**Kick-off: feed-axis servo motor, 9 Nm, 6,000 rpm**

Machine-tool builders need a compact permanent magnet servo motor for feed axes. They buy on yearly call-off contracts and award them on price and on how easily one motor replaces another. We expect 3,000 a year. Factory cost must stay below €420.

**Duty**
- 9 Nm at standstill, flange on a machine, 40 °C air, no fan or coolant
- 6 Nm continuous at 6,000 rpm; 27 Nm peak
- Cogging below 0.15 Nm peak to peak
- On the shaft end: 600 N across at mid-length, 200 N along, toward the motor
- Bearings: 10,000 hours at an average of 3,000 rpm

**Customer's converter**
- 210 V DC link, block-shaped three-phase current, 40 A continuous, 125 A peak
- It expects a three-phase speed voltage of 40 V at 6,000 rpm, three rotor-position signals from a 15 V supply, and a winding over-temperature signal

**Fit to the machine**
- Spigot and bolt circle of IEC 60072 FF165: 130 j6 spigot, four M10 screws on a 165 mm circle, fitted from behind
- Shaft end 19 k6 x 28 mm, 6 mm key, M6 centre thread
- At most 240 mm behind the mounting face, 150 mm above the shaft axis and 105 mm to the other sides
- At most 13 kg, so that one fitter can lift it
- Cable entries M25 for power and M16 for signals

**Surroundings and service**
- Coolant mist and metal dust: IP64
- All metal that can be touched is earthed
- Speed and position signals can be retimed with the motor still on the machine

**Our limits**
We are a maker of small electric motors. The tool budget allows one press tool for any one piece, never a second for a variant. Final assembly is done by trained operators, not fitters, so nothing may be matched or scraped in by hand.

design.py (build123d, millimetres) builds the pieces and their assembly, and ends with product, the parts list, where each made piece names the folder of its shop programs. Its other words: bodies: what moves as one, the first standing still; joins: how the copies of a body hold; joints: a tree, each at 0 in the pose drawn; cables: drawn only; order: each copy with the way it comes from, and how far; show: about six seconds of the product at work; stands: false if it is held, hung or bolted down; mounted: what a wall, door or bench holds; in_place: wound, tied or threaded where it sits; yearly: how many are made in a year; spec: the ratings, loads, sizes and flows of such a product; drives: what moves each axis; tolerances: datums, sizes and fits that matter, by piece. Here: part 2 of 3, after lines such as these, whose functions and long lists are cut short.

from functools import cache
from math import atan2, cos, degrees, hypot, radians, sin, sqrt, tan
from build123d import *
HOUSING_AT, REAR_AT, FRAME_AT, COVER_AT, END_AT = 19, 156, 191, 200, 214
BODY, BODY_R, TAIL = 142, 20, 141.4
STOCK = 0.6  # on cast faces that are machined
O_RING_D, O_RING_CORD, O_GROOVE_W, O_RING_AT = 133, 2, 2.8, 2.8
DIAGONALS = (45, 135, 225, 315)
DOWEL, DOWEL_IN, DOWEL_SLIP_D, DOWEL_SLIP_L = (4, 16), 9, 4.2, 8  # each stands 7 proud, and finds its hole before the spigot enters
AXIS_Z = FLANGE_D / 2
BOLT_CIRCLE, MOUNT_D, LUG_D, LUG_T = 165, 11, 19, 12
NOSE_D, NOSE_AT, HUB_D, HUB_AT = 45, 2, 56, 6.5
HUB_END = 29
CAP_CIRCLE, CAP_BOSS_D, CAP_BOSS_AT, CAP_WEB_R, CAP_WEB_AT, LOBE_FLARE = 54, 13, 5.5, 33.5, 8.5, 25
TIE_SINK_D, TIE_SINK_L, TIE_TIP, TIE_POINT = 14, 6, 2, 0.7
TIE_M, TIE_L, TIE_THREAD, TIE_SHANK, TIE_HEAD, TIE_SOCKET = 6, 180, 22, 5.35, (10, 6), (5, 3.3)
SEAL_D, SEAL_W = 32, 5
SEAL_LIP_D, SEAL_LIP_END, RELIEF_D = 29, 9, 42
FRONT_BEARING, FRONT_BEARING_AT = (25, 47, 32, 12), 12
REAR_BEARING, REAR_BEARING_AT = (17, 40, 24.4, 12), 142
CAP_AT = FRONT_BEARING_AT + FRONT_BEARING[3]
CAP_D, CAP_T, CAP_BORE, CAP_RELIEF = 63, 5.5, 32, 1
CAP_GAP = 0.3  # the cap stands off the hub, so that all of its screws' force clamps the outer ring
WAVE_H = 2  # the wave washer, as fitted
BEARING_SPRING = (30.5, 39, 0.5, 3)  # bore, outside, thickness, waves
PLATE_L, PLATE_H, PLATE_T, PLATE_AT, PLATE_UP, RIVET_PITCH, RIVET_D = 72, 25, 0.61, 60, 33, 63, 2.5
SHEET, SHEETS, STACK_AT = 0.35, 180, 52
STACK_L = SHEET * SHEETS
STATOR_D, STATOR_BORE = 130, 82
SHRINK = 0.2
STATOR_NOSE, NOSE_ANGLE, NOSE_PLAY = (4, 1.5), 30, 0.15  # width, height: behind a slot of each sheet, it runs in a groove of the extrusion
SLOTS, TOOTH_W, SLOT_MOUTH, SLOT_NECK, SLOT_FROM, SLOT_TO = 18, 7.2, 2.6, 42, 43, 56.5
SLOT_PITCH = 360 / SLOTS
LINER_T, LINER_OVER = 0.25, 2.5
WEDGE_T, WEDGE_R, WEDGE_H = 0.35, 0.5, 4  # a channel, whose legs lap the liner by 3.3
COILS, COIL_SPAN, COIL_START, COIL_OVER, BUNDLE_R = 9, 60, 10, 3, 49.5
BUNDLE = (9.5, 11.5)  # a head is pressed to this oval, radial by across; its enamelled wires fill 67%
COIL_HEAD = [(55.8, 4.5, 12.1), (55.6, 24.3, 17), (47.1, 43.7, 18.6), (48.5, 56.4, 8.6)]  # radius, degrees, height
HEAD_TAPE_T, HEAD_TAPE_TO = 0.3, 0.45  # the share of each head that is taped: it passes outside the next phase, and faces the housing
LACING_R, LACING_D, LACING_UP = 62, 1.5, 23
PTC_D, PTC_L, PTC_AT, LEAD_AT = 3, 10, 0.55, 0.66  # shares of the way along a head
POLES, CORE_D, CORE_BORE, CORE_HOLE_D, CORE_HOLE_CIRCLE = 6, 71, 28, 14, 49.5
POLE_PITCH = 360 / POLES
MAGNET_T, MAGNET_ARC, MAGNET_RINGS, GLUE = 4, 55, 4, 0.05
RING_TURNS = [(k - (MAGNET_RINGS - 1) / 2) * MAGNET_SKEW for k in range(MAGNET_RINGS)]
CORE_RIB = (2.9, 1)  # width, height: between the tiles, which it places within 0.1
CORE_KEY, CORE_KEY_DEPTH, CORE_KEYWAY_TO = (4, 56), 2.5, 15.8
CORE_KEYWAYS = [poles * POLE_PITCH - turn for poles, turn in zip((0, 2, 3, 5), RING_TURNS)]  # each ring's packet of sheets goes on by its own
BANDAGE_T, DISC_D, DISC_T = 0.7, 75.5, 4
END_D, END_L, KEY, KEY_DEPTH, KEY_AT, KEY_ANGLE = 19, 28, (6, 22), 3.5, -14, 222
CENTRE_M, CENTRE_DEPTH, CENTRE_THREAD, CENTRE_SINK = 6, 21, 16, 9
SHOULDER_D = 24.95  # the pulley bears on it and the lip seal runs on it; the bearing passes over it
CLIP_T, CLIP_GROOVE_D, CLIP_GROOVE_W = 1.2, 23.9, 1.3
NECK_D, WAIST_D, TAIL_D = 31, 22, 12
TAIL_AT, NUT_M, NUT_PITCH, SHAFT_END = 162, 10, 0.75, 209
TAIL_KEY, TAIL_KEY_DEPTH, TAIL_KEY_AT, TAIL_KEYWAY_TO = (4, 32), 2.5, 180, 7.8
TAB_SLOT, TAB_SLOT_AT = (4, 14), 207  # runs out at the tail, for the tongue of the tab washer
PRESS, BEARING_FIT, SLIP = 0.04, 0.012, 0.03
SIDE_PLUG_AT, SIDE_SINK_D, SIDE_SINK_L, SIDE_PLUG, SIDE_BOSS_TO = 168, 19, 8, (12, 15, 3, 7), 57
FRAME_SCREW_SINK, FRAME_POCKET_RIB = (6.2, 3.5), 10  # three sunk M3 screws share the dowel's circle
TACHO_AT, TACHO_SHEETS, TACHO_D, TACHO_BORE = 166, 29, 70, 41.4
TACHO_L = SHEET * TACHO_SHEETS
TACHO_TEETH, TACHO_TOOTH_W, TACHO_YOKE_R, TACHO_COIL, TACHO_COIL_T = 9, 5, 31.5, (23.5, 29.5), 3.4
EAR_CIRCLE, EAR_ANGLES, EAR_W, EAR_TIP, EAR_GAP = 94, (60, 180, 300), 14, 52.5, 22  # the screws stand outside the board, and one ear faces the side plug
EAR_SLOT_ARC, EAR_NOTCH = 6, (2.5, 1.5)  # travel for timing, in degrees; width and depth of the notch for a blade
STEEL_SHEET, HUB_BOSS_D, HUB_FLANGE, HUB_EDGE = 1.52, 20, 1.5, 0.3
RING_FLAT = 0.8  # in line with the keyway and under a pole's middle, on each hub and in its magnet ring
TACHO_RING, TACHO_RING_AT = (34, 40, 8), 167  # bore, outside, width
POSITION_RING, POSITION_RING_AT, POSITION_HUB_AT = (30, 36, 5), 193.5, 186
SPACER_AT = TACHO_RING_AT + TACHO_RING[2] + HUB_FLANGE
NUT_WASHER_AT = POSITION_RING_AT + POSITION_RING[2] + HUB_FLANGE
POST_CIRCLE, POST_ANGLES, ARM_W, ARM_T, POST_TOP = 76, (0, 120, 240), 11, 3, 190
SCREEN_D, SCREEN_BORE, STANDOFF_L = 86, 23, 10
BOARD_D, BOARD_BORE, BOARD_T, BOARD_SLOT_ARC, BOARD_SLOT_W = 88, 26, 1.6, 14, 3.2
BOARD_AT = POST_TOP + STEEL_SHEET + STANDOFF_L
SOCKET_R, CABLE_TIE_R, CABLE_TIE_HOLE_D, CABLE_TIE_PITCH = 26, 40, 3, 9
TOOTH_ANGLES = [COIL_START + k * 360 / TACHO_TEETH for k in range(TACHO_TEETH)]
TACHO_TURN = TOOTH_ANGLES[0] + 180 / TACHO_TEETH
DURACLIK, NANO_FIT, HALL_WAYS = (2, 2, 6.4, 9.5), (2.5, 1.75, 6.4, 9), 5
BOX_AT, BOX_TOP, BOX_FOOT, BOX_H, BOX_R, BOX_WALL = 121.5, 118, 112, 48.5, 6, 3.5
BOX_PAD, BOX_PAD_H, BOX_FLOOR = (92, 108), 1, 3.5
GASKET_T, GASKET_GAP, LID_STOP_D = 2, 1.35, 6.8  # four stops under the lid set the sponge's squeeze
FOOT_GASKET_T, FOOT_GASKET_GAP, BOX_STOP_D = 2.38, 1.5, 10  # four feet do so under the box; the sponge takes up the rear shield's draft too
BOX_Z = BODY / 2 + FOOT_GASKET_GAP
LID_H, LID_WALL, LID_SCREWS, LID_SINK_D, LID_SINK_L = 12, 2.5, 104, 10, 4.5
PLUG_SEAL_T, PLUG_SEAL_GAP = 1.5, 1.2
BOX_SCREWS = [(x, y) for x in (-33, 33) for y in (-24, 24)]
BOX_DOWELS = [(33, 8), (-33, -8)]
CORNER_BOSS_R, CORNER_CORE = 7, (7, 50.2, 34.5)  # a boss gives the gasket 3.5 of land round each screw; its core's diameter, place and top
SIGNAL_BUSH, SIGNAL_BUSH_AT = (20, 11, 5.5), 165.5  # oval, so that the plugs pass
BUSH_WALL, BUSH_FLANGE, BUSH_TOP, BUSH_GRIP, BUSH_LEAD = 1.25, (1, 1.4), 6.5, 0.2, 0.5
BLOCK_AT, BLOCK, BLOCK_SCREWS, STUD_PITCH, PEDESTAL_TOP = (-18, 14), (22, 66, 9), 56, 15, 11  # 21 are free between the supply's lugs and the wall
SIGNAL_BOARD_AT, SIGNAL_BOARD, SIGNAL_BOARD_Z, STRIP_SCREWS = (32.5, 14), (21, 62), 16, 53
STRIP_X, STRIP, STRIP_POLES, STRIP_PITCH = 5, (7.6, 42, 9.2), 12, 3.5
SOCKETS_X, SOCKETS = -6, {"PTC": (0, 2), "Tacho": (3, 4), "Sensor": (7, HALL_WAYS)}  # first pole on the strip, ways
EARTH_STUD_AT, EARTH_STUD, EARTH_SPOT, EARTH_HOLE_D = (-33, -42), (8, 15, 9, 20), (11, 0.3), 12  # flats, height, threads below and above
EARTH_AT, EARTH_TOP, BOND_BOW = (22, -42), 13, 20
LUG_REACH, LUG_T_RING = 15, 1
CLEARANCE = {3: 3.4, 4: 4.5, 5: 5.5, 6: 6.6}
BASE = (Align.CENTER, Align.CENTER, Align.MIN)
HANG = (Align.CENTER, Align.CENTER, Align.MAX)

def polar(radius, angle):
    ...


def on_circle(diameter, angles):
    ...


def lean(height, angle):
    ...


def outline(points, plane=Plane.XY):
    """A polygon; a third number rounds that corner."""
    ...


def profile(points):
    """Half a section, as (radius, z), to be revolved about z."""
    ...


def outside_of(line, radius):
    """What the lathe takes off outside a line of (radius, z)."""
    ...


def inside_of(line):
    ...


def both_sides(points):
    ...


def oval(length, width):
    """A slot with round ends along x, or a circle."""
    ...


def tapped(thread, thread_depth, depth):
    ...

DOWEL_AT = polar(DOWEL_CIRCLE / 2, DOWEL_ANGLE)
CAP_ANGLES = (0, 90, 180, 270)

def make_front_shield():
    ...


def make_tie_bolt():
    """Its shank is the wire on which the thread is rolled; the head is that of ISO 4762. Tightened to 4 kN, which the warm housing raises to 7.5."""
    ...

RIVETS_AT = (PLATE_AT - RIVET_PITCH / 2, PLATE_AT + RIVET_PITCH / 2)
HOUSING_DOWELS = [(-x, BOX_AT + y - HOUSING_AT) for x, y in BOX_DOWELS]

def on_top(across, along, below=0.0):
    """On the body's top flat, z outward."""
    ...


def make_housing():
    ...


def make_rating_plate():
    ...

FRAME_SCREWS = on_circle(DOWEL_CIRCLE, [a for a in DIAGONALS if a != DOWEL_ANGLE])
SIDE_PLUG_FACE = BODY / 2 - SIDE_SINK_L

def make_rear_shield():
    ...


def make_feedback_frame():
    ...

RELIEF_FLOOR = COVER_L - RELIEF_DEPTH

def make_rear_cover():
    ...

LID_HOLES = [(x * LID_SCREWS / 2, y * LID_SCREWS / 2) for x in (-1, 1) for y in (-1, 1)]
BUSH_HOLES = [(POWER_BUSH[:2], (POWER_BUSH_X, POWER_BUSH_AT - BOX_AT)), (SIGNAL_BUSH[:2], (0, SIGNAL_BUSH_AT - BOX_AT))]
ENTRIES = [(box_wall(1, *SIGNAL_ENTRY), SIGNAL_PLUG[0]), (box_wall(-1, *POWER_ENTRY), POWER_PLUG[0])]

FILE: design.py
def lid_room():
    with BuildPart() as room:
        with BuildSketch():
            RectangleRounded(BOX_TOP - 2 * BOX_WALL, BOX_TOP - 2 * BOX_WALL, BOX_R - BOX_WALL)
        extrude(amount=LID_H - LID_WALL, taper=3.2)
        fillet(room.edges().group_by(Axis.Z)[-1], 1)
        with Locations(*LID_HOLES):
            Cone(CORNER_BOSS_R, CORNER_BOSS_R + 0.6, LID_H - LID_WALL, align=BASE, mode=Mode.SUBTRACT)
    return room.part


LID_SEAT, LID_SEAT_D = LID_H - LID_SINK_L, 9


@cache
def lid_casting():
    seat = LID_SEAT + STOCK
    with BuildPart() as lid:
        with BuildSketch():
            RectangleRounded(BOX_TOP, BOX_TOP, BOX_R)
        extrude(amount=LID_H, taper=1.5)
        fillet(lid.edges().group_by(Axis.Z)[-1], 1)
        add(lid_room(), mode=Mode.SUBTRACT)
        with Locations(*[(*p, -GASKET_GAP) for p in LID_HOLES]):
            Cone(LID_STOP_D / 2 - 0.2, LID_STOP_D / 2, GASKET_GAP, align=BASE)
            Cone(CLEARANCE[4] / 2 - 0.05, CLEARANCE[4] / 2 + 0.45, seat + GASKET_GAP, align=BASE, mode=Mode.SUBTRACT)
        with Locations(*[(*p, seat) for p in LID_HOLES]):
            Cone(LID_SINK_D / 2 - 0.35, LID_SINK_D / 2, LID_H - seat, align=BASE, mode=Mode.SUBTRACT)
    return lid.part


def make_lid():
    """It is earthed at each corner twice: by a serrated washer on a spot-faced seat, and by a stop on the box's milled rim; all are left bare."""
    with BuildPart() as lid:
        add(lid_casting())
        with Locations(*[(*p, LID_SEAT) for p in LID_HOLES]):
            Cylinder(LID_SEAT_D / 2, LID_SINK_L, align=BASE, mode=Mode.SUBTRACT)
    return lid.part


GASKET_EDGE, GASKET_R, GASKET_EAR = BOX_TOP / 2 - 0.3, BOX_R - 0.3, LID_SCREWS / 2 - CORNER_BOSS_R - 0.3
GASKET_INSIDE, GASKET_HOLE_D = BOX_TOP / 2 - BOX_WALL - 0.3, LID_STOP_D + 0.2
LID_GASKET_WINDOW = [(c * x - s * y, s * x + c * y, r) for c, s in ((1, 0), (0, 1), (-1, 0), (0, -1))
                     for x, y, r in ((GASKET_INSIDE, GASKET_EAR, 1.5), (GASKET_EAR, GASKET_EAR, CORNER_BOSS_R + 0.3), (GASKET_EAR, GASKET_INSIDE, 1.5))]


def make_lid_gasket():
    with BuildPart() as gasket:
        with BuildSketch():
            RectangleRounded(2 * GASKET_EDGE, 2 * GASKET_EDGE, GASKET_R)
            add(outline(LID_GASKET_WINDOW), mode=Mode.SUBTRACT)
            with Locations(*LID_HOLES):
                Circle(GASKET_HOLE_D / 2, mode=Mode.SUBTRACT)
        extrude(amount=GASKET_T)
    return gasket.part


FOOT_GASKET_R = 5
FOOT_GASKET_HOLES = [*(([v + 2 * BUSH_FLANGE[0] + 0.4 for v in size], place) for size, place in BUSH_HOLES),
                     *(((d, d), p) for d, places in ((BOX_STOP_D + 1, BOX_SCREWS), (DOWEL[0] + 1, BOX_DOWELS), (EARTH_HOLE_D + 1, [EARTH_STUD_AT])) for p in places)]


def make_foot_gasket():
    with BuildPart() as gasket:
        with BuildSketch():
            RectangleRounded(*BOX_PAD, FOOT_GASKET_R)
            for size, place in FOOT_GASKET_HOLES:
                with Locations(place):
                    add(oval(*size), mode=Mode.SUBTRACT)
        extrude(amount=FOOT_GASKET_T)
    return gasket.part


POLES_AT = [(k - (STRIP_POLES - 1) / 2) * STRIP_PITCH for k in range(STRIP_POLES)]
SOCKETS_Y = {name: POLES_AT[first] + (ways - 1) * STRIP_PITCH / 2 for name, (first, ways) in SOCKETS.items()}


def make_signal_board():
    """It joins the three sockets for the motor's own leads to the terminal strip."""
    with BuildPart() as board:
        with BuildSketch():
            RectangleRounded(*SIGNAL_BOARD, 2)
            with GridLocations(0, STRIP_SCREWS, 1, 2):
                Circle(BOARD_SLOT_W / 2, mode=Mode.SUBTRACT)
        extrude(amount=BOARD_T)
    return board.part


# ---------------------------------------------------------------- stator


def slot_half(radius, tooth=TOOTH_W, count=SLOTS):
    """Half a slot's width at that distance from the axis, between parallel teeth."""
    return lean(radius, 180 / count) - tooth / 2 / cos(radians(180 / count))


SLOT_FLARE = 180 / SLOTS
SLOT_CENTRE = (SLOT_TO + TOOTH_W / 2) / (1 + sin(radians(SLOT_FLARE)))
SLOT_R = SLOT_TO - SLOT_CENTRE
SLOT_OPENING = [(STATOR_BORE / 2 - 1, SLOT_MOUTH / 2), (SLOT_NECK, SLOT_MOUTH / 2), (SLOT_FROM, slot_half(SLOT_FROM))]
LINER_L, LINER_FROM = STACK_L + 2 * LINER_OVER, SLOT_FROM + GLUE


def slot_room(inset, start):
    """The round-bottomed slot from the radius start outward, so far inside the iron."""
    foot, (x, y) = slot_half(start) - inset / cos(radians(SLOT_FLARE)), polar(SLOT_R - inset, 90 + SLOT_FLARE)
    with BuildSketch() as room:
        with BuildLine():
            flanks = Polyline((SLOT_CENTRE + x, y), (start, foot), (start, -foot), (SLOT_CENTRE + x, -y))
            ThreePointArc(flanks @ 1, (SLOT_TO - inset, 0), flanks @ 0)
        make_face()
    return room.sketch


def make_stator_sheet():
    with BuildPart() as sheet:
        with BuildSketch():
            Circle((STATOR_D + SHRINK) / 2)
            with Locations((STATOR_D / 2, 0)):
                RectangleRounded(2 * STATOR_NOSE[1], STATOR_NOSE[0], 0.5)
            Circle(STATOR_BORE / 2, mode=Mode.SUBTRACT)
            with PolarLocations(0, SLOTS):
                add(outline(both_sides(SLOT_OPENING)), mode=Mode.SUBTRACT)
                add(slot_room(0, SLOT_FROM), mode=Mode.SUBTRACT)
        extrude(amount=SHEET)
    return sheet.part


def square_ends(radius):
    """All that lies inside a cut across both flanks of a slot, square to each, where the iron is at that radius."""
    half = slot_half(radius)
    return outline(both_sides([(SLOT_NECK, half + 1), (radius - lean(1, SLOT_FLARE), half + 1), (radius + lean(half, SLOT_FLARE), 0)]))


def make_slot_liner():
    with BuildPart() as liner:
        with BuildSketch():
            add(slot_room(0, SLOT_FROM))
            add(slot_room(LINER_T, SLOT_NECK), mode=Mode.SUBTRACT)
            add(square_ends(LINER_FROM), mode=Mode.SUBTRACT)
        extrude(amount=LINER_L)
    return liner.part


def wedge_room(inset, end):
    """The inside of the liner from the slot's shoulders out to the radius end, so far inside the wedge's outer face."""
    half = lambda x: slot_half(x) - (LINER_T + inset) / cos(radians(SLOT_FLARE))
    return outline(both_sides([(SLOT_FROM + inset, half(SLOT_FROM + inset), WEDGE_R + WEDGE_T - inset), (end, half(end))]))


def make_slot_wedge():
    """A channel that lies on the slot's shoulders, its legs inside the liner."""
    tip = SLOT_FROM + WEDGE_H
    with BuildPart() as wedge:
        with BuildSketch():
            add(wedge_room(0, tip + 1))
            add(wedge_room(WEDGE_T, tip + 2), mode=Mode.SUBTRACT)
            add(square_ends(tip), mode=Mode.INTERSECT)
        extrude(amount=LINER_L)
    return wedge.part


HEAD_ENDS = (Location(), Rot(Z=COIL_SPAN) * Rot(X=180))  # the rear head of a coil, and the front one


@cache
def coil_head():
    """The path of a coil from one of its slots to the other, beyond the end of the stack."""
    foot = STACK_L / 2 + COIL_OVER
    points = [(*polar(r, a), foot + h) for r, a, h in [(BUNDLE_R, 0, 0), *COIL_HEAD, (BUNDLE_R, COIL_SPAN, 0)]]
    return Edge.make_spline([Vector(p) for p in points], tangents=[Vector(0, 0, 1), Vector(0, 0, -1)], scale=False)


def head_plane(share):
    """Across a head, that share of the way along it; its x points away from the axis."""
    origin, along = coil_head() @ share, coil_head() % share
    outward = Vector(origin.X, origin.Y)
    return Plane(origin, x_dir=outward - along * outward.dot(along), z_dir=along)


def head_bundle(start, end, wrap=0.0):
    steps = round((end - start) * 20)
    with BuildPart() as bundle:
        for k in range(steps + 1):
            with BuildSketch(head_plane(start + (end - start) * k / steps)):
                Ellipse(BUNDLE[0] / 2 + wrap, BUNDLE[1] / 2 + wrap)
        loft()
    return bundle.part


def bead_place():
    """Sunk in the crown of the rear head; its x lies along the wires."""
    origin, along = coil_head() @ PTC_AT, coil_head() % PTC_AT
    return Plane(origin + Vector(0, 0, BUNDLE[1] / 2 - PTC_D), x_dir=(along.X, along.Y, 0), z_dir=(0, 0, 1)).location


def make_coil():
    """13 turns of four 1.12 wires, which fill 48% of the lined slot; drawn as one bundle"""
    with BuildPart() as coil:
        with BuildSketch() as side:
            add(slot_room(LINER_T + GLUE, SLOT_FROM + WEDGE_H + 0.2))
            add(wedge_room(WEDGE_T + GLUE, SLOT_FROM + WEDGE_H + 1))
        with BuildSketch():
            with Locations(Rot(Z=0), Rot(Z=COIL_SPAN)):
                add(side.sketch)
        extrude(amount=STACK_L / 2 + COIL_OVER, both=True)
        with Locations(*HEAD_ENDS):
            add(head_bundle(0, 1))
        # where the wires are parted for a thermistor, in one coil of each phase; drawn in all
        with BuildSketch(Plane(bead_place() * Rot(Y=90))):
            with Locations((-PTC_D, 0)):
                SlotCenterToCenter(2 * PTC_D, PTC_D + 2 * GLUE)
        extrude(amount=PTC_L / 2 + GLUE, both=True, mode=Mode.SUBTRACT)
    return coil.part


def make_head_tape():
    """Wound half lapped. It lies between this phase and the next, and between the head and the housing."""
    with BuildPart() as tape:
        add(head_bundle(0, HEAD_TAPE_TO, HEAD_TAPE_T + GLUE))
        add(head_bundle(0, HEAD_TAPE_TO, GLUE), mode=Mode.SUBTRACT)
    return tape.part


def make_lacing():
    """It is sewn round all the heads of one end; drawn as a ring"""
    with BuildPart() as cord:
        Torus(LACING_R, LACING_D / 2)
    return cord.part


def make_thermistor():
    with BuildPart() as bead:
        Cylinder(PTC_D / 2, PTC_L, rotation=(0, 90, 0))
        fillet(bead.edges().filter_by(GeomType.CIRCLE), 1)
    return bead.part


# ---------------------------------------------------------------- rotor

CORE_FROM, CORE_TO = STACK_AT - DISC_T, STACK_AT + STACK_L + DISC_T
CLIP_GROOVE = (FRONT_BEARING_AT - CLIP_GROOVE_W, FRONT_BEARING_AT)
THREAD_FROM, TAIL_KEY_FLOOR, CORE_KEY_FLOOR = NUT_WASHER_AT - 0.5, TAIL_D / 2 - TAIL_KEY_DEPTH, CORE_BORE / 2 - CORE_KEY_DEPTH
STACK_MIDDLE = STACK_AT + STACK_L / 2
THREAD_RELIEF = (NUT_M - 1.6, 2)  # diameter, width
# diameter, the station at which it ends, and its lead-in; from the drive end and from the tail to the core's shoulder
FRONT_STEPS = [(END_D + BEARING_FIT, 0, 0.6), (FRONT_BEARING[0] + BEARING_FIT, CAP_AT, 0.5), (NECK_D, CORE_FROM, 0.5)]
REAR_STEPS = [(NUT_M, THREAD_FROM, 0.8), (TAIL_D - SLIP, TAIL_AT, 0.5), (REAR_BEARING[0] + BEARING_FIT, REAR_BEARING_AT, 0.6), (WAIST_D, round(CORE_TO + 3), 0.4), (CORE_BORE + PRESS, CORE_FROM, 0.8)]


def stepped(start, steps):
    """A stepped shaft's line of (radius, z), from its end at start."""
    line, way = [], 1 if steps[0][1] > start else -1
    for diameter, end, lead in steps:
        shoulder = [] if line and abs(diameter / 2 - lead - line[-1][0]) < 1e-6 else [(diameter / 2 - lead, start)]
        line += [*shoulder, (diameter / 2, start + way * lead), (diameter / 2, end)]
        start = end
    return line


def make_shaft():
    """The seal's track is hardened and ground. The seat of the core and the discs has a straight knurl; drawn smooth"""
    with BuildPart() as shaft:
        revolve(profile([(0, -END_L), *stepped(-END_L, FRONT_STEPS), *stepped(SHAFT_END, REAR_STEPS)[::-1], (0, SHAFT_END)]), Axis.Z)
        revolve(outside_of([(SHOULDER_D / 2, z) for z in (0, CLIP_GROOVE[0])], NECK_D), Axis.Z, mode=Mode.SUBTRACT)
        revolve(outside_of([(CLIP_GROOVE_D / 2, z) for z in CLIP_GROOVE], NECK_D), Axis.Z, mode=Mode.SUBTRACT)
        revolve(outside_of([(THREAD_RELIEF[0] / 2, THREAD_FROM + z) for z in (0, THREAD_RELIEF[1])], NECK_D), Axis.Z, mode=Mode.SUBTRACT)
        with Locations(Location((0, 0, -END_L), (180, 0, 0))):
            add(tapped(CENTRE_M, CENTRE_THREAD, CENTRE_DEPTH), mode=Mode.SUBTRACT)
            Cone(0, CENTRE_SINK / 2, CENTRE_SINK / 2 / tan(radians(30)), align=HANG, mode=Mode.SUBTRACT)
        for (width, length), at, floor in ((KEY, KEY_AT, END_D / 2 - KEY_DEPTH), (CORE_KEY, STACK_MIDDLE, CORE_KEY_FLOOR),
                                           (TAIL_KEY, TAIL_KEY_AT, TAIL_KEY_FLOOR), (TAB_SLOT, TAB_SLOT_AT, TAIL_KEY_FLOOR)):
            with BuildSketch(Plane.YZ.offset(floor)):
                with Locations((0, at)):
                    SlotOverall(length, width, rotation=90)
            extrude(amount=width, mode=Mode.SUBTRACT)
    return shaft.part


def ring(bore, outside, length, edge=0.0):
    """Half the section of a ring that stands on z = 0, its edges broken."""
    a, b = bore / 2, outside / 2
    if not edge:
        return profile([(a, 0), (b, 0), (b, length), (a, length)])
    return profile([(a + edge, 0), (b - edge, 0), (b, edge), (b, length - edge), (b - edge, length), (a + edge, length), (a, length - edge), (a, edge)])


def make_ring(bore, outside, length, edge=0.0):
    with BuildPart() as part:
        revolve(ring(bore, outside, length, edge), Axis.Z)
    return part.part


DISC = (CORE_BORE, DISC_D, DISC_T, 0.5)


def make_balancing_disc():
    return make_ring(*DISC)


def make_rotor_sheet():
    with BuildPart() as sheet:
        with BuildSketch():
            Circle(CORE_D / 2)
            with PolarLocations(CORE_D / 2, POLES, POLE_PITCH / 2):
                RectangleRounded(2 * CORE_RIB[1], CORE_RIB[0], 0.4)
            Circle(CORE_BORE / 2, mode=Mode.SUBTRACT)
            with Locations(*[Rot(Z=a) * Pos(CORE_BORE / 2, 0) for a in CORE_KEYWAYS]):
                RectangleRounded(2 * CORE_KEYWAY_TO - CORE_BORE, CORE_KEY[0] + SLIP, 0.25, mode=Mode.SUBTRACT)
            with PolarLocations(CORE_HOLE_CIRCLE / 2, POLES):
                Circle(CORE_HOLE_D / 2, mode=Mode.SUBTRACT)
        extrude(amount=SHEET)
    return sheet.part


def make_magnet():
    """Its broken edges lead it in between two ribs."""
    with BuildPart() as tile:
        revolve(ring(CORE_D + 2 * GLUE, CORE_D + 2 * MAGNET_T, STACK_L / MAGNET_RINGS - 2 * GLUE), Axis.Z, MAGNET_ARC)
        chamfer(tile.edges().filter_by(Axis.Z), 0.3)
    return tile.part


def make_bandage():
    """Three layers of glass tape, wound from the middle out and back."""
    inside = CORE_D + 2 * (MAGNET_T + GLUE)
    return make_ring(inside, inside + 2 * BANDAGE_T, STACK_L)


CAP_SPIGOT = (FRONT_BEARING[1] - 0.06, HUB_END + CAP_GAP - CAP_AT)
CAP_L = CAP_SPIGOT[1] + CAP_T
CAP_OUTSIDE = stepped(0, [(*CAP_SPIGOT, 0.4), (CAP_D, CAP_L, 0.4)])
CAP_INSIDE = [(RELIEF_D / 2, 0), (RELIEF_D / 2, CAP_RELIEF), (CAP_BORE / 2, CAP_RELIEF), (CAP_BORE / 2, CAP_L)]


def make_bearing_cap():
    with BuildPart() as cap:
        revolve(profile(CAP_OUTSIDE + CAP_INSIDE[::-1]), Axis.Z)
        with Locations(*on_circle(CAP_CIRCLE, CAP_ANGLES)):
            Cylinder(4 / 2, CAP_L, align=BASE, mode=Mode.SUBTRACT)
    return cap.part


# ---------------------------------------------------------------- tachogenerator and rotor position sensor

TACHO_SHEET_D, TACHO_SHOE = TACHO_D - 0.15, TACHO_BORE / 2 + 1
TACHO_SLOT = both_sides([(TACHO_BORE / 2 - 1, 1), (TACHO_SHOE, 1), *((r, slot_half(r, TACHO_TOOTH_W, TACHO_TEETH), 0.5) for r in (TACHO_SHOE, TACHO_COIL[1])), (TACHO_YOKE_R, 0, 10)])


def arc_slot(circle, middle, arc):
    """For an M3 screw, which lets the piece turn by arc."""
    with BuildSketch() as slot:
        SlotArc(CenterArc((0, 0), circle / 2, middle - arc / 2, arc, mode=Mode.PRIVATE), BOARD_SLOT_W)
    return slot.sketch


def make_tacho_sheet():
    """Three screws clamp the stack by its ears. With them eased, a blade through the side plug's hole turns it by a notch."""
    ears, notch = [a - TACHO_TURN for a in EAR_ANGLES], (EAR_TIP - EAR_NOTCH[1], EAR_NOTCH[0] / 2, 0.5)
    with BuildPart() as sheet:
        with BuildSketch():
            Circle(TACHO_SHEET_D / 2)
            with Locations(*[Rot(Z=a) for a in ears]):
                add(outline(both_sides([(TACHO_YOKE_R, EAR_W / 2), (EAR_TIP, EAR_W / 2, 2), (EAR_TIP, EAR_NOTCH[0] / 2, 0.5), notch])))
                add(arc_slot(EAR_CIRCLE, 0, EAR_SLOT_ARC), mode=Mode.SUBTRACT)
            Circle(TACHO_BORE / 2, mode=Mode.SUBTRACT)
            with PolarLocations(0, TACHO_TEETH):
                add(outline(TACHO_SLOT), mode=Mode.SUBTRACT)
        extrude(amount=SHEET)
    return sheet.part


def make_tacho_coil():
    """It is wound on the tooth over 0.1 of epoxy, which is not drawn"""
    window = (TACHO_TOOTH_W + 0.2, TACHO_L + 0.2)
    with BuildPart() as coil:
        with BuildSketch(Plane.YZ.offset(TACHO_COIL[0])):
            RectangleRounded(*(v + 2 * TACHO_COIL_T for v in window), TACHO_COIL_T)
            Rectangle(*window, mode=Mode.SUBTRACT)
        extrude(amount=TACHO_COIL[1] - TACHO_COIL[0])
    return coil.part


def make_shield_plate():
    with BuildPart() as plate:
        with BuildSketch():
            Circle(SCREEN_D / 2)
            Circle(SCREEN_BORE / 2, mode=Mode.SUBTRACT)
            with Locations(*on_circle(POST_CIRCLE, POST_ANGLES)):
                Circle(CLEARANCE[3] / 2, mode=Mode.SUBTRACT)
        extrude(amount=STEEL_SHEET)
    return plate.part


def hub_line(magnet, boss):
    """A boss, the seat of a magnet ring, and a flange for it to stop on."""
    bore, outside, width = magnet
    return stepped(0, [(HUB_BOSS_D, boss, HUB_EDGE), (bore - 2 * GLUE, boss + width, HUB_EDGE), (bore + 3, boss + width + HUB_FLANGE, HUB_EDGE)])


TACHO_HUB, POSITION_HUB = hub_line(TACHO_RING, TACHO_RING_AT - TAIL_AT), hub_line(POSITION_RING, POSITION_RING_AT - POSITION_HUB_AT)


def hub_flat(magnet):
    return magnet[0] / 2 - RING_FLAT - GLUE


def keyed_hub(line, magnet=None):
    length, r = line[-1][1], TAIL_D / 2
    with BuildPart() as hub:
        revolve(profile([*line, (r + HUB_EDGE, length), (r, length - HUB_EDGE), (r, HUB_EDGE), (r + HUB_EDGE, 0)]), Axis.Z)
        Box(TAIL_KEYWAY_TO, TAIL_KEY[0], length, align=(Align.MIN, Align.CENTER, Align.MIN), mode=Mode.SUBTRACT)
        if magnet:
            with Locations((hub_flat(magnet), 0)):
                Box(magnet[0], magnet[0], length - HUB_FLANGE, align=(Align.MIN, Align.CENTER, Align.MIN), mode=Mode.SUBTRACT)
    return hub.part


def make_magnet_ring(bore, outside, width):
    """Its poles are set out from the flat in its bore."""
    with BuildPart() as magnet:
        with BuildSketch():
            Circle(outside / 2)
            Circle(bore / 2, mode=Mode.SUBTRACT)
            with Locations((bore / 2, 0)):
                Rectangle(2 * RING_FLAT, bore / 3)
        extrude(amount=width)
    return magnet.part


SPACER_LINE = stepped(0, [(HUB_BOSS_D - 2, POSITION_HUB_AT - SPACER_AT, HUB_EDGE)])


def make_tacho_hub():
    return keyed_hub(TACHO_HUB, TACHO_RING)


def make_position_hub():
    return keyed_hub(POSITION_HUB, POSITION_RING)


def make_spacer():
    return keyed_hub(SPACER_LINE)


def make_hall_board():
    """The sensors stand on its top, which faces the position magnet; the slots let it turn for timing."""
    with BuildPart() as board:
        with BuildSketch():
            Circle(BOARD_D / 2)
            Circle(BOARD_BORE / 2, mode=Mode.SUBTRACT)
            for a in POST_ANGLES:
                add(arc_slot(POST_CIRCLE, 180 - a, BOARD_SLOT_ARC), mode=Mode.SUBTRACT)
            with Locations((0, CABLE_TIE_R)):
                with GridLocations(CABLE_TIE_PITCH, 0, 2, 1):
                    Circle(CABLE_TIE_HOLE_D / 2, mode=Mode.SUBTRACT)
        extrude(amount=BOARD_T)
    return board.part


# ---------------------------------------------------------------- bought parts

WASHER_T, SPRING_WASHER_T, BONDED_SEAL_T, TAIL_WASHER_T, TAB_WASHER_T, NUT_T = 1, 1.6, 1, 2, 1, 4.7
EAR_SCREW, LID_SCREW = (3, 16, 7, 0.5), (4, 16, 8, 0.8)  # thread, length, and the captive washer's diameter and thickness


def make_socket_screw(d, length):
    """ISO 4762."""
    head, key = {3: (5.5, 2.5), 4: (7, 3), 5: (8.5, 4)}[d]
    with BuildPart() as screw:
        revolve(profile([(0, -length), (0.38 * d, -length), (d / 2, 0.12 * d - length), (d / 2, 0), (head / 2, 0), (head / 2, 0.9 * d), (head / 2 - 0.1 * d, d), (0, d)]), Axis.Z)
        with BuildSketch(Plane.XY.offset(d)):
            RegularPolygon(key / 2, 6, major_radius=False)
        extrude(amount=-0.55 * d, mode=Mode.SUBTRACT)
    return screw.part


def make_pan_screw(d, length):
    """ISO 7045."""
    head, high = {3: (5.6, 2.4), 4: (8, 3.1), 5: (9.5, 3.7)}[d]
    with BuildPart() as screw:
        revolve(profile([(0, -length), (0.38 * d, -length), (d / 2, 0.12 * d - length), (d / 2, 0), (head / 2, 0), (head / 2, high, 0.55 * high), (0, high)]), Axis.Z)
        with BuildSketch(Plane.XY.offset(high)):
            Rectangle(d, 0.22 * d)
            Rectangle(0.22 * d, d)
        extrude(amount=-0.55 * high, mode=Mode.SUBTRACT)
    return screw.part


def make_washer_screw(d, length, washer_d, washer_t):
    """A pan screw whose washer is held captive by the rolled thread; a serrated one is drawn smooth"""
    with BuildPart() as screw:
        Cylinder(washer_d / 2, washer_t, align=BASE)
        with Locations((0, 0, washer_t)):
            add(make_pan_screw(d, length))
    return screw.part


def make_nut(d, flats, high):
    with BuildPart() as nut:
        with BuildSketch():
            RegularPolygon(flats / 2, 6, major_radius=False)
            Circle(d / 2, mode=Mode.SUBTRACT)
        extrude(amount=high)
        corner = flats / sqrt(3) + 0.01
        edge = lean(corner - flats / 2, 30)
        revolve(inside_of([(flats / 2, 0), (corner, edge), (corner, high - edge), (flats / 2, high)]), Axis.Z, mode=Mode.INTERSECT)
    return nut.part


def make_lock_nut():
    """DIN 981 KM 0."""
    with BuildPart() as nut:
        revolve(profile([(NUT_M / 2, 0), (6.75, 0), (9, 1.3), (9, 4), (NUT_M / 2, 4)]), Axis.Z)
        with PolarLocations(9, 4):
            Box(4, 3, 4, align=BASE, mode=Mode.SUBTRACT)
    return nut.part


def make_tab_washer():
    """DIN 5406 MB 0: its tongue lies in the shaft's slot, and one tab is bent into a slot of the nut."""
    with BuildPart() as washer:
        with BuildSketch():
            Circle(13.5 / 2)
            with PolarLocations(0, 8, 40, 320):
                Rectangle(10.4, 2.8, align=(Align.MIN, Align.CENTER))
            Rectangle(8.2, 2.8, align=(Align.MIN, Align.CENTER))
            Circle(NUT_M / 2 + 0.05, mode=Mode.SUBTRACT)
            with Locations((TAIL_KEY_FLOOR + 0.1, 0)):
                Rectangle(2, 3, align=(Align.MIN, Align.CENTER))
        extrude(amount=TAB_WASHER_T)
        with Locations((8.2, 0)):
            Box(TAB_WASHER_T, 2.8, 3.5, align=(Align.MAX, Align.CENTER, Align.MIN))
    return washer.part


def make_dowel():
    """ISO 8752, as fitted; its slit looks along y."""
    d, length = DOWEL
    with BuildPart() as pin:
        revolve(ring(0.6 * d, d + PRESS, length, 0.3).moved(Pos(0, 0, -DOWEL_IN)), Axis.Z)
        Box(0.4, d, 2 * length, align=(Align.CENTER, Align.MIN, Align.CENTER), mode=Mode.SUBTRACT)
    return pin.part


def make_standoff():
    with BuildPart() as standoff:
        with BuildSketch():
            RegularPolygon(5.5 / 2, 6, major_radius=False)
        extrude(amount=STANDOFF_L)
        Cylinder(3 / 2, 6, align=HANG)
        with Locations((0, 0, STANDOFF_L)):
            Cylinder(3 / 2, 6, align=HANG, mode=Mode.SUBTRACT)
    return standoff.part


def make_earth_stud():
    """It stands in the housing itself, and holds nothing but the earth lugs."""
    flats, high, below, above = EARTH_STUD
    with BuildPart() as stud:
        add(make_nut(4, flats, high))
        revolve(inside_of([(2, -below), (5 / 2, 0.5 - below), (5 / 2, high + above - 0.5), (2, high + above)]), Axis.Z)
    return stud.part


def make_key(width, length):
    """DIN 6885 form A."""
    with BuildPart() as key:
        with BuildSketch(Plane.YZ):
            SlotOverall(length, width, rotation=90)
        extrude(amount=width)
        chamfer(key.faces().sort_by(Axis.X)[-1].edges(), 0.25)
    return key.part


def ball_row(bearing, play=0.0):
    """The section of the ring of balls."""
    bore, outside, _, width = bearing
    return Plane.XZ * Pos((bore + outside) / 4, width / 2) * Face(Wire.make_circle(0.15 * (outside - bore) + play))


def make_inner_ring(bearing):
    with BuildPart() as part:
        revolve(ring(bearing[0], bearing[2], bearing[3], 0.5), Axis.Z)
        revolve(ball_row(bearing, 0.02), Axis.Z, mode=Mode.SUBTRACT)
    return part.part


def make_outer_ring(bearing):
    """With its balls, and its two shields a little below its faces."""
    shield, outside, width = bearing[2] / 2 + 0.2, bearing[1] / 2, bearing[3]
    half = [(shield, 0.5), (outside - 3, 0.5), (outside - 3, 0), (outside - 0.5, 0), (outside, 0.5)]
    with BuildPart() as part:
        revolve(profile(half + [(r, width - z) for r, z in half[::-1]]), Axis.Z)
        revolve(ball_row(bearing), Axis.Z)
    return part.part


def make_circlip():
    """DIN 471."""
    with BuildPart() as clip:
        with BuildSketch():
            with Locations((-0.6, 0)):
                Circle(CLIP_GROOVE_D / 2 + 2.4)
            with Locations(*on_circle(CLIP_GROOVE_D + 4.4, (-12, 12))):
                Circle(2.2)
                Circle(1, mode=Mode.SUBTRACT)
            Circle(CLIP_GROOVE_D / 2, mode=Mode.SUBTRACT)
            Rectangle(CLIP_GROOVE_D, 1.4, align=(Align.MIN, Align.CENTER), mode=Mode.SUBTRACT)
        extrude(amount=CLIP_T)
    return clip.part


def make_wave_washer(bore, outside, thick, waves):
    """Drawn as fitted."""
    rise, angles = (WAVE_H - thick) / 2, [k * 45 / waves for k in range(8 * waves)]
    rims = [Edge.make_spline([Vector(*polar(d / 2, a), rise + rise * cos(radians(waves * a))) for a in angles], periodic=True) for d in (bore, outside)]
    with BuildPart() as washer:
        add(Solid.extrude(Face.make_surface_from_curves(*rims), (0, 0, thick)))
    return washer.part


def make_lip_seal():
    """Its steel face looks outward; case and lip are drawn free, tight in the seat and on the shaft."""
    a, b = SHOULDER_D / 2, SEAL_D / 2 + PRESS
    with BuildPart() as seal:
        revolve(profile([(a + 0.3, 0), (b - 0.3, 0), (b, 0.3), (b, SEAL_W), (b - 0.8, SEAL_W), (b - 0.8, 1), (a + 1.3, 1), (a + 1.3, 4.2), (a + 0.5, 4.2), (a - 0.3, 3.5), (a - 0.3, 3.3), (a + 0.3, 2)]), Axis.Z)
    return seal.part


def make_bonded_seal():
    """The screw's head bears on its steel ring, and squeezes the lip inside it from 1.3 to 1; the lip is drawn free."""
    with BuildPart() as seal:
        revolve(profile([(2.05, -0.15), (2.5, -0.15), (2.7, 0), (3.5, 0), (3.5, BONDED_SEAL_T), (2.7, BONDED_SEAL_T), (2.5, BONDED_SEAL_T + 0.15), (2.05, BONDED_SEAL_T + 0.15)]), Axis.Z)
    return seal.part


def make_o_ring():
    with BuildPart() as o_ring:
        Torus((O_RING_D + O_RING_CORD) / 2, O_RING_CORD / 2)
    return o_ring.part


def make_plug(thread, head, high, length):
    """A slotted blanking plug."""
    with BuildPart() as plug:
        revolve(inside_of([(thread / 2 - 0.8, -length), (thread / 2, 0.8 - length), (thread / 2, 0), (head / 2, 0), (head / 2, high, 1), (0, high)]), Axis.Z)
        with BuildSketch(Plane.XY.offset(high)):
            SlotOverall(0.6 * head, 1.5)
        extrude(amount=-1.8, mode=Mode.SUBTRACT)
        with Locations((0, 0, -1)):
            Cylinder(thread / 2 - 2.5, length, align=HANG, mode=Mode.SUBTRACT)
    return plug.part


def make_plug_seal(plug):
    """Drawn free, about the middle of the gap under the plug's head."""
    with BuildPart() as seal:
        with Locations((0, 0, PLUG_SEAL_GAP / 2)):
            Cylinder(plug[1] / 2, PLUG_SEAL_T)
            Cylinder(plug[0] / 2, PLUG_SEAL_T, mode=Mode.SUBTRACT)
    return seal.part


def make_drive_rivet():
    """ISO 8746."""
    with BuildPart() as rivet:
        revolve(inside_of([(RIVET_D / 2 - 0.3, -5), (RIVET_D / 2 + 0.02, -4.4), (RIVET_D / 2 + 0.02, 0), (2.3, 0), (2.3, 1.5, 1.4), (0, 1.5)]), Axis.Z)
    return rivet.part


def make_bush(length, width, depth):
    """It lines its hole before a lead goes through; the box comes down over its collar and traps its flange. Drawn free."""
    grown = lambda by: oval(length + 2 * by, width + 2 * by)
    with BuildPart() as bush:
        extrude(grown(BUSH_GRIP / 2), -depth)
        extrude(grown(0), BUSH_TOP)
        extrude(grown(BUSH_FLANGE[0]), BUSH_FLANGE[1])
        chamfer(bush.edges().group_by(Axis.Z)[0] + bush.edges().group_by(Axis.Z)[-1], BUSH_LEAD)
        extrude(grown(-BUSH_WALL), BUSH_TOP + depth, both=True, mode=Mode.SUBTRACT)
    return bush.part


# each stud takes the motor's lug under one locked nut and the supply's under a second, with 2.9 to spare
STUDS, STUD_L, STUD_COLLAR = [k * STUD_PITCH for k in (-1, 0, 1)], 21, 1.5

def make_terminal_block():
    with BuildPart() as block:
        with BuildSketch():
            RectangleRounded(*BLOCK[:2], 4)
        extrude(amount=BLOCK[2])
        with Locations((0, 0, BLOCK[2])):
            with GridLocations(0, STUD_PITCH, 1, 4):
                Box(BLOCK[0], 1.5, STUD_L, align=BASE)
            with Locations(*[(0, y) for y in STUDS]):
                Cylinder(5, STUD_COLLAR, align=BASE)
                Cylinder(5 / 2, STUD_L, align=BASE)
        with GridLocations(0, BLOCK_SCREWS, 1, 2):
            Cylinder(CLEARANCE[4] / 2, BLOCK[2], align=BASE, mode=Mode.SUBTRACT)
    return block.part


def make_ring_lug():
    """DIN 46234 5-6; its barrel points along +x."""
    with BuildPart() as lug:
        with BuildSketch():
            Circle(5)
            Rectangle(LUG_REACH - 4, 5, align=(Align.MIN, Align.CENTER))
            Circle(5.3 / 2, mode=Mode.SUBTRACT)
        extrude(amount=LUG_T_RING)
        with BuildSketch(Plane.YZ.offset(LUG_REACH)):
            with Locations((0, 3)):
                Circle(2.9)
        extrude(amount=-6)
    return lug.part


def make_terminal_strip():
    """Its screws look up, and its mouths along +x."""
    with BuildPart() as strip:
        Box(*STRIP, align=BASE)
        with Locations(*[(0, y, STRIP[2]) for y in POLES_AT]):
            Cylinder(1.4, 2, align=HANG, mode=Mode.SUBTRACT)
        with Locations(*[(STRIP[0] / 2, y, 3) for y in POLES_AT]):
            Box(STRIP[0], 2.4, 2.6, mode=Mode.SUBTRACT)
    return strip.part


SHROUD_T, SHROUD_FLOOR, PLUG_OVER, PLUG_PLAY, LATCH, BARB = 0.8, 2, 3, 0.05, (2.4, 0.6), 0.5


def shroud(series, ways):
    pitch, end, width, depth = series
    return (ways - 1) * pitch + 2 * end, width, depth


def contacts(series, ways):
    """Where the wires leave a plug."""
    return [((k - (ways - 1) / 2) * series[0], -SHROUD_T, series[3] + PLUG_OVER) for k in range(ways)]


def plug_section(series, ways, play):
    """One corner is cut off, so that the plug goes in one way only."""
    x, y = (v / 2 - SHROUD_T - play for v in shroud(series, ways)[:2])
    return outline([(-x, -y), (x, -y), (x, y - 0.8), (x - 0.8, y), (-x, y)], Plane.XY.offset(SHROUD_FLOOR))


def make_socket(series, ways):
    """Its mouth looks along z; the plug's latch catches in the window toward +y. Its contacts are not drawn"""
    length, width, depth = shroud(series, ways)
    with BuildPart() as socket:
        Box(length, width, depth, align=BASE)
        extrude(plug_section(series, ways, 0), depth, mode=Mode.SUBTRACT)
        with Locations((0, width / 2, depth - 1)):
            Box(LATCH[0] + 0.2, 3 * SHROUD_T, 1.8, align=HANG, mode=Mode.SUBTRACT)
    return socket.part


def make_latching_plug(series, ways):
    length, width, depth = shroud(series, ways)
    back, catch = width / 2 - SHROUD_T - PLUG_PLAY, depth - 1 - PLUG_PLAY
    with BuildPart() as plug:
        extrude(plug_section(series, ways, PLUG_PLAY), depth + PLUG_OVER - SHROUD_FLOOR)
        with Locations((0, back, SHROUD_FLOOR + 1)):
            Box(length, 2 * (LATCH[1] + BARB + 0.2), depth + PLUG_OVER, align=BASE, mode=Mode.SUBTRACT)
            Box(*LATCH, depth + PLUG_OVER - SHROUD_FLOOR - 1, align=(Align.CENTER, Align.MAX, Align.MIN))
        extrude(outline([(back, catch - 1.5), (back + BARB, catch), (back, catch)], Plane.YZ), LATCH[0] / 2, both=True)
        with Locations(*contacts(series, ways)):
            Cylinder(0.7, 1, align=HANG, mode=Mode.SUBTRACT)
    return plug.part


def make_cable_tie():
    """Through the board's two holes and over the five wires; z = 0 is the board's rear face."""
    window = (CABLE_TIE_PITCH - 1, BOARD_T + WIRE_D)
    with BuildPart() as tie:
        with BuildSketch(Plane.XZ):
            with Locations((0, (WIRE_D - BOARD_T) / 2)):
                RectangleRounded(window[0] + 2, window[1] + 2, 1)
                Rectangle(*window, mode=Mode.SUBTRACT)
        extrude(amount=2.5 / 2, both=True)
        with Locations((window[0] / 2, 0, 0)):
            Box(4.5, 4.5, 3.5, align=(Align.MIN, Align.CENTER, Align.MIN))
    return tie.part


# ---------------------------------------------------------------- places

MOTOR = Plane((0, 0, AXIS_Z), x_dir=(-1, 0, 0), z_dir=(0, 1, 0)).location
BOX = Location((0, BOX_AT, AXIS_Z + BOX_Z))
FORWARD = Rot(X=180)
SLOT_ANGLES = [COIL_START + k * SLOT_PITCH for k in range(SLOTS)]
COIL_ANGLES = SLOT_ANGLES[::2]  # the first three are one of each phase
POLE_ANGLES = [pole * POLE_PITCH + turn for turn in RING_TURNS for pole in range(POLES)]
O_RINGS_AT = (HOUSING_AT + O_RING_AT, REAR_AT - O_RING_AT, FRAME_AT - O_RING_AT, COVER_AT - O_RING_AT)
LID_Z, LUG_Z = BOX_H + GASKET_GAP, PEDESTAL_TOP + BLOCK[2] + STUD_COLLAR
PHASE_STUDS = [BOX * Pos(BLOCK_AT[0], BLOCK_AT[1] + y, LUG_Z) for y in STUDS]
EARTH_SEAT = BOX * Pos(*EARTH_STUD_AT, -FOOT_GASKET_GAP - EARTH_SPOT[1])
EARTH = EARTH_SEAT * Pos(0, 0, SPRING_WASHER_T + EARTH_STUD[1]) * Rot(Z=BOND_BOW)
BOND = BOX * Pos(*EARTH_AT, EARTH_TOP) * Rot(Z=180 - BOND_BOW)
POWER_BUSH_SEAT, SIGNAL_BUSH_SEAT = (BOX * Pos(*place, -FOOT_GASKET_GAP) for _, place in BUSH_HOLES)
ON_SIGNAL_BOARD = BOX * Pos(*SIGNAL_BOARD_AT, SIGNAL_BOARD_Z + BOARD_T)
SIGNAL_SOCKETS = {name: ON_SIGNAL_BOARD * Pos(SOCKETS_X, y) * Rot(Z=90) for name, y in SOCKETS_Y.items()}
HALL_SOCKET = MOTOR * Plane((0, SOCKET_R - DURACLIK[3] / 2, BOARD_AT + BOARD_T + DURACLIK[2] / 2), x_dir=(-1, 0, 0), z_dir=(0, 1, 0)).location
PLUG_SEAT = Pos(0, 0, PLUG_SEAL_GAP)


def at(station, x=0.0, y=0.0, turn=0.0):
    return MOTOR * Pos(x, y, station) * Rot(Z=turn)


def turning(station, turn=0.0):
    return at(station, turn=KEY_ANGLE + turn)


BEADS = [at(STACK_MIDDLE, turn=a) * bead_place() for a in COIL_ANGLES[:3]]


def side(station, up, out):
    """On the rating plate's side, z outward."""
    return Plane((out, station, AXIS_Z + up), x_dir=(0, 1, 0), z_dir=(1, 0, 0)).location


# ---------------------------------------------------------------- wiring

UP, DOWN, REARWARD, FRONTWARD, RIGHT, LEFT = (0, 0, 1), (0, 0, -1), (0, 1, 0), (0, -1, 0), (1, 0, 0), (-1, 0, 0)
LEAD_D, LINK_D, WIRE_D, WIRE_PITCH = 4.4, 2.8, 1.3, 1.6
# for each phase: the way it leaves its coil, its place in the bush, its stud, and the point and slant with which it swings over to that
LEADS = [((0.3, 1, 0.4), (-3.7, 3.1), 0, (-2, -9, 19), (-0.5, -1.3)),
         ((0.5, 1, 0.2), (0, 6), 2, (0, 8, 12), (-0.2, 0.3)),
         ((0.4, -1, 0.5), (3.8, 3.3), 1, (2, 1.5, 14), (-0.4, -0.3))]
CROWN = coil_head() @ LEAD_AT
CROWN_R, COIL_ENDS = hypot(CROWN.X, CROWN.Y), [a + degrees(atan2(CROWN.Y, CROWN.X)) for a in COIL_ANGLES]
HEAD_TOP, TACHO_HEAD_TOP = STACK_MIDDLE + CROWN.Z + BUNDLE[1] / 2, TACHO_AT + TACHO_L + TACHO_COIL_T
TACHO_MIDDLE = sum(TACHO_COIL) / 2


def point(x, station, up, way):
    return ["frame", [x, station, AXIS_Z + up], list(way)]


def point_on(place, where, way):
    """A point and a direction in the coordinates of something placed."""
    start, end = ((place * Pos(Vector(where) + Vector(way) * k)).position for k in (0, 1))
    return ["frame", list(start), list(end - start)]


def round_point(radius, angle, station, outward=0.0, onward=0.0, rearward=0.0):
    (x, y), (c, s) = polar(radius, angle), polar(1, angle)
    return point(-x, station, y, (onward * s - outward * c, rearward, outward * s + onward * c))


def cable(d, colour, points):
    return {"d": d, "finish": f"{colour} rubber", "through": points}


def link(d, colour, radius, station, start, end, lane, lift):
    """From one coil's head, round behind the others, to the next."""
    between = [start + (end - start) * f for f in ((0.25, 0.5, 0.75) if end - start > 90 else (0.5,))]
    return cable(d, colour, [round_point(radius, start, station, 0, 1, 0.5), *(round_point(lane, a, station + lift, 0, 1) for a in between),
                             round_point(radius, end, station, 0, 1, -0.5)])


def star_winding(d, colour, radius, station, ends, lanes):
    """Three coils in series for each phase, and the star point; each phase has its lane, as radius and lift."""
    series = [link(d, colour, radius, station, ends[k] + 2, ends[k] + 118, *lanes[k % 3]) for k in range(6)]
    return series + [link(d, colour, radius, station, ends[k] + 6, ends[k] + 42, radius + d, d) for k in (6, 7)]


def phase_lead(k):
    """From the crown of a coil, behind the other heads, up through the bush and over to its stud."""
    leaving, place, stud, swing, slant = LEADS[k]
    start = round_point(CROWN_R + 1.5, COIL_ENDS[k], HEAD_TOP, *leaving)
    behind = [point(-9, HEAD_TOP + 3, 51, (1, 0, 0.25))] if k == 0 else []
    rising = [point_on(POWER_BUSH_SEAT, (*place, -1), UP), point_on(POWER_BUSH_SEAT, swing, (*slant, 1))]
    return cable(LEAD_D, "black", [start, *behind, *rising, point_on(PHASE_STUDS[stud], (LUG_REACH, 0, 3), LEFT)])


def bond_lead():
    """From the earth stud in the housing to the box's own earth screw."""
    return cable(LEAD_D, "green-yellow", [point_on(EARTH, (LUG_REACH, 0, 3), RIGHT), point_on(BOND, (LUG_REACH, 0, 3), LEFT)])


def to_plug(name, k, bush, x, y):
    """Up through a bush, and in an arch down into its way of a plug on the signal board."""
    end = point_on(SIGNAL_SOCKETS[name], contacts(NANO_FIT, SOCKETS[name][1])[k], DOWN)
    foot, top = (point_on(bush, (x, y, z), UP) for z in (-4, 4))
    plug = Vector(end[1])
    span = plug - Vector(*top[1][:2], plug.Z)
    rise, apex = plug - span * 0.55, plug - span * 0.25 + Vector(UP) * span.length * 0.25
    return [foot, top, ["frame", list(rise), list(span.normalized() * 0.2 + Vector(UP))], ["frame", list(apex), list(span.normalized())], end]


def feedback_wire(name, k, colour, row, start):
    """Forward under the rear shield's top wall to the signal bush."""
    x = (k - 1.5) * WIRE_PITCH
    return cable(WIRE_D, colour, [*start, point(x, SIGNAL_BUSH_AT + 10, 54 + row, FRONTWARD), *to_plug(name, k, SIGNAL_BUSH_SEAT, x, row)])


def hall_wire(k, colour):
    x, face = (k - 2) * (WIRE_D + 0.1), BOARD_AT + BOARD_T
    tied = [point(x, face + WIRE_D / 2, up, UP) for up in (CABLE_TIE_R, BOARD_D / 2 + 1)]
    return feedback_wire("Sensor", k, colour, 1, [point_on(HALL_SOCKET, contacts(DURACLIK, HALL_WAYS)[k], UP), *tied, point(x, face - 10, 55, FRONTWARD)])


def tacho_wire(k, colour, angle):
    start = [round_point(TACHO_MIDDLE + 2, angle, TACHO_HEAD_TOP, 1, 0, 1), round_point(40, (angle + 180) / 3, TACHO_HEAD_TOP + 3.5, 1, (90 - angle) / 60)]
    return feedback_wire("Tacho", k, colour, -1, start)


def ptc_wires():
    """The three beads lie in series between the two ways of their plug."""
    onward = [point_on(bead, (2, 0, PTC_D / 2), (0.5, -0.5, 1)) for bead in BEADS]
    behind = lambda angle, way: round_point(58.5, angle, HEAD_TOP - 2, 0, way)
    links = [[onward[k], behind(COIL_ENDS[k] + 12, 1), point_on(BEADS[k + 1], (-2, 0, PTC_D / 2), (0.5, 0.5, -1))] for k in range(2)]
    ends = [[point_on(BEADS[0], (-2, 0, PTC_D / 2), (0.3, -0.6, 1)), *(round_point(61.5, a, HEAD_TOP - 2.5, 0, 1) for a in (58, 72)), behind(90, 1)],
            [point_on(BEADS[2], (2, 0, PTC_D / 2), (-1, -0.2, 0.9)), round_point(56, 112, HEAD_TOP - 1, 0.7, -1)]]
    return [*(cable(WIRE_D, "yellow", points) for points in links),
            *(cable(WIRE_D, "white", [*points, *to_plug("PTC", k, POWER_BUSH_SEAT, (k - 0.5) * WIRE_PITCH, 1.7)]) for k, points in enumerate(ends))]


if __name__ == "__main__":
    stator_sheet, rotor_sheet, tacho_sheet = make_stator_sheet(), make_rotor_sheet(), make_tacho_sheet()
    liner, wedge, coil, tape, lacing, bead = make_slot_liner(), make_slot_wedge(), make_coil(), make_head_tape(), make_lacing(), make_thermistor()
    magnet, disc, o_ring, rivet, standoff, lug = make_magnet(), make_balancing_disc(), make_o_ring(), make_drive_rivet(), make_standoff(), make_ring_lug()
    tie_bolt, cap_screw, box_screw, frame_screw = make_tie_bolt(), make_socket_screw(4, 30), make_socket_screw(5, 14), make_socket_screw(3, 12)
    cover_screw, lid_screw, block_screw = make_pan_screw(4, 20), make_washer_screw(*LID_SCREW), make_socket_screw(4, 14)
    small_screw, strip_screw, ear_screw = make_pan_screw(3, 6), make_socket_screw(3, 6), make_washer_screw(*EAR_SCREW)
    spring_washer, washer, nut = make_ring(5.1, 8.8, SPRING_WASHER_T), make_ring(5.3, 10, WASHER_T), make_nut(5, 8, NUT_T)
    tacho_coil, bonded_seal, dowel = make_tacho_coil(), make_bonded_seal(), make_dowel()
    on_lug, on_washer, on_spring = Pos(0, 0, LUG_T_RING), Pos(0, 0, WASHER_T), Pos(0, 0, SPRING_WASHER_T)
    studs = [*PHASE_STUDS, EARTH]
    lower_seats = [stud * on_lug for stud in studs]
    upper_seats = [seat * on_washer * on_spring * Pos(0, 0, NUT_T) for seat in lower_seats]
    washer_seats = [*lower_seats, BOND * on_lug, *upper_seats]
    box_seats = [BOX * Pos(*p, BOX_FLOOR) for p in BOX_SCREWS]
    dowel_seats = [at(HOUSING_AT, *DOWEL_AT) * FORWARD, at(REAR_AT, *DOWEL_AT), at(FRAME_AT, *DOWEL_AT), *(at(HOUSING_AT) * on_top(*p) for p in HOUSING_DOWELS)]
    side_seat, signal_seat, power_seat = side(SIDE_PLUG_AT, 0, SIDE_PLUG_FACE), *(BOX * wall.location for wall, _ in ENTRIES)
    assembly = Compound(children=[
        at(0) * make_front_shield(),  # Front shield-1
        at(HOUSING_AT) * make_housing(),  # Housing-1
        at(REAR_AT) * make_rear_shield(),  # Rear shield-1
        at(FRAME_AT) * make_feedback_frame(),  # Feedback frame-1
        at(COVER_AT) * make_rear_cover(),  # Rear cover-1
        *[at(s) * o_ring for s in O_RINGS_AT],  # O-ring
        *[seat * dowel for seat in dowel_seats],  # Dowel pin
        *[at(TIE_TIP + TIE_L, *p) * tie_bolt for p in on_circle(BOLT_CIRCLE, DIAGONALS)],  # Tie bolt
        *[at(COVER_AT - FRAME_SCREW_SINK[1], *p) * frame_screw for p in FRAME_SCREWS],  # Frame screw
        *[at(COVER_AT + RELIEF_FLOOR, *p) * cover_screw for p in on_circle(BOLT_CIRCLE, DIAGONALS)],  # Cover screw
        side_seat * make_plug_seal(SIDE_PLUG),  # Sealing washer M12-1
        side_seat * PLUG_SEAT * Rot(Z=-40) * make_plug(*SIDE_PLUG),  # Side plug-1
        side(PLATE_AT, PLATE_UP, BODY / 2) * make_rating_plate(),  # Rating plate-1
        *[side(s, PLATE_UP, BODY / 2 + PLATE_T) * rivet for s in RIVETS_AT],  # Drive rivet
        *[at(STACK_AT + k * SHEET, turn=NOSE_ANGLE) * stator_sheet for k in range(SHEETS)],  # Stator sheet
        *[at(STACK_AT - LINER_OVER, turn=a) * liner for a in SLOT_ANGLES],  # Slot liner
        *[at(STACK_AT - LINER_OVER, turn=a) * wedge for a in SLOT_ANGLES],  # Slot wedge
        *[at(STACK_MIDDLE, turn=a) * coil for a in COIL_ANGLES],  # Coil
        *[at(STACK_MIDDLE, turn=a) * end * tape for end in HEAD_ENDS for a in COIL_ANGLES],  # Head tape
        *[at(STACK_MIDDLE + way * (STACK_L / 2 + LACING_UP)) * lacing for way in (1, -1)],  # Lacing cord
        *[place * bead for place in BEADS],  # Thermistor
        turning(0) * make_shaft(),  # Shaft-1
        turning(KEY_AT) * Pos(END_D / 2 - KEY_DEPTH, 0) * make_key(*KEY),  # Drive key-1
        turning(STACK_MIDDLE) * Pos(CORE_KEY_FLOOR, 0) * make_key(*CORE_KEY),  # Core key-1
        *[turning(STACK_AT + k * SHEET, -CORE_KEYWAYS[k * MAGNET_RINGS // SHEETS]) * rotor_sheet for k in range(SHEETS)],  # Rotor sheet
        *[turning(s) * disc for s in (CORE_FROM, CORE_TO - DISC_T)],  # Balancing disc
        *[turning(STACK_AT + GLUE + k // POLES * STACK_L / MAGNET_RINGS, a - MAGNET_ARC / 2) * magnet for k, a in enumerate(POLE_ANGLES)],  # Magnet
        turning(STACK_AT) * make_bandage(),  # Bandage-1
        turning(FRONT_BEARING_AT) * make_inner_ring(FRONT_BEARING),  # Front bearing inner-1
        at(FRONT_BEARING_AT) * make_outer_ring(FRONT_BEARING),  # Front bearing outer-1
        turning(REAR_BEARING_AT) * make_inner_ring(REAR_BEARING),  # Rear bearing inner-1
        at(REAR_BEARING_AT) * make_outer_ring(REAR_BEARING),  # Rear bearing outer-1
        at(REAR_BEARING_AT + REAR_BEARING[3]) * make_wave_washer(*BEARING_SPRING),  # Wave washer-1
        turning(FRONT_BEARING_AT - CLIP_T) * make_circlip(),  # Circlip-1
        at(NOSE_AT) * make_lip_seal(),  # Lip seal-1
        at(CAP_AT) * make_bearing_cap(),  # Bearing cap-1
        *[at(CAP_BOSS_AT, *p) * FORWARD * bonded_seal for p in on_circle(CAP_CIRCLE, CAP_ANGLES)],  # Bonded seal
        *[at(CAP_BOSS_AT - BONDED_SEAL_T, *p) * FORWARD * cap_screw for p in on_circle(CAP_CIRCLE, CAP_ANGLES)],  # Cap screw
        *[at(TACHO_AT + k * SHEET, turn=TACHO_TURN) * tacho_sheet for k in range(TACHO_SHEETS)],  # Tacho sheet
        *[at(TACHO_AT + TACHO_L / 2, turn=a) * tacho_coil for a in TOOTH_ANGLES],  # Tacho coil
        *[at(TACHO_AT + TACHO_L, *p) * ear_screw for p in on_circle(EAR_CIRCLE, EAR_ANGLES)],  # Tacho screw
        turning(TAIL_KEY_AT) * Pos(TAIL_KEY_FLOOR, 0) * make_key(*TAIL_KEY),  # Tail key-1
        turning(TAIL_AT) * make_tacho_hub(),  # Tacho hub-1
        turning(TACHO_RING_AT) * make_magnet_ring(*TACHO_RING),  # Tacho magnet-1
        turning(SPACER_AT) * make_spacer(),  # Spacer-1
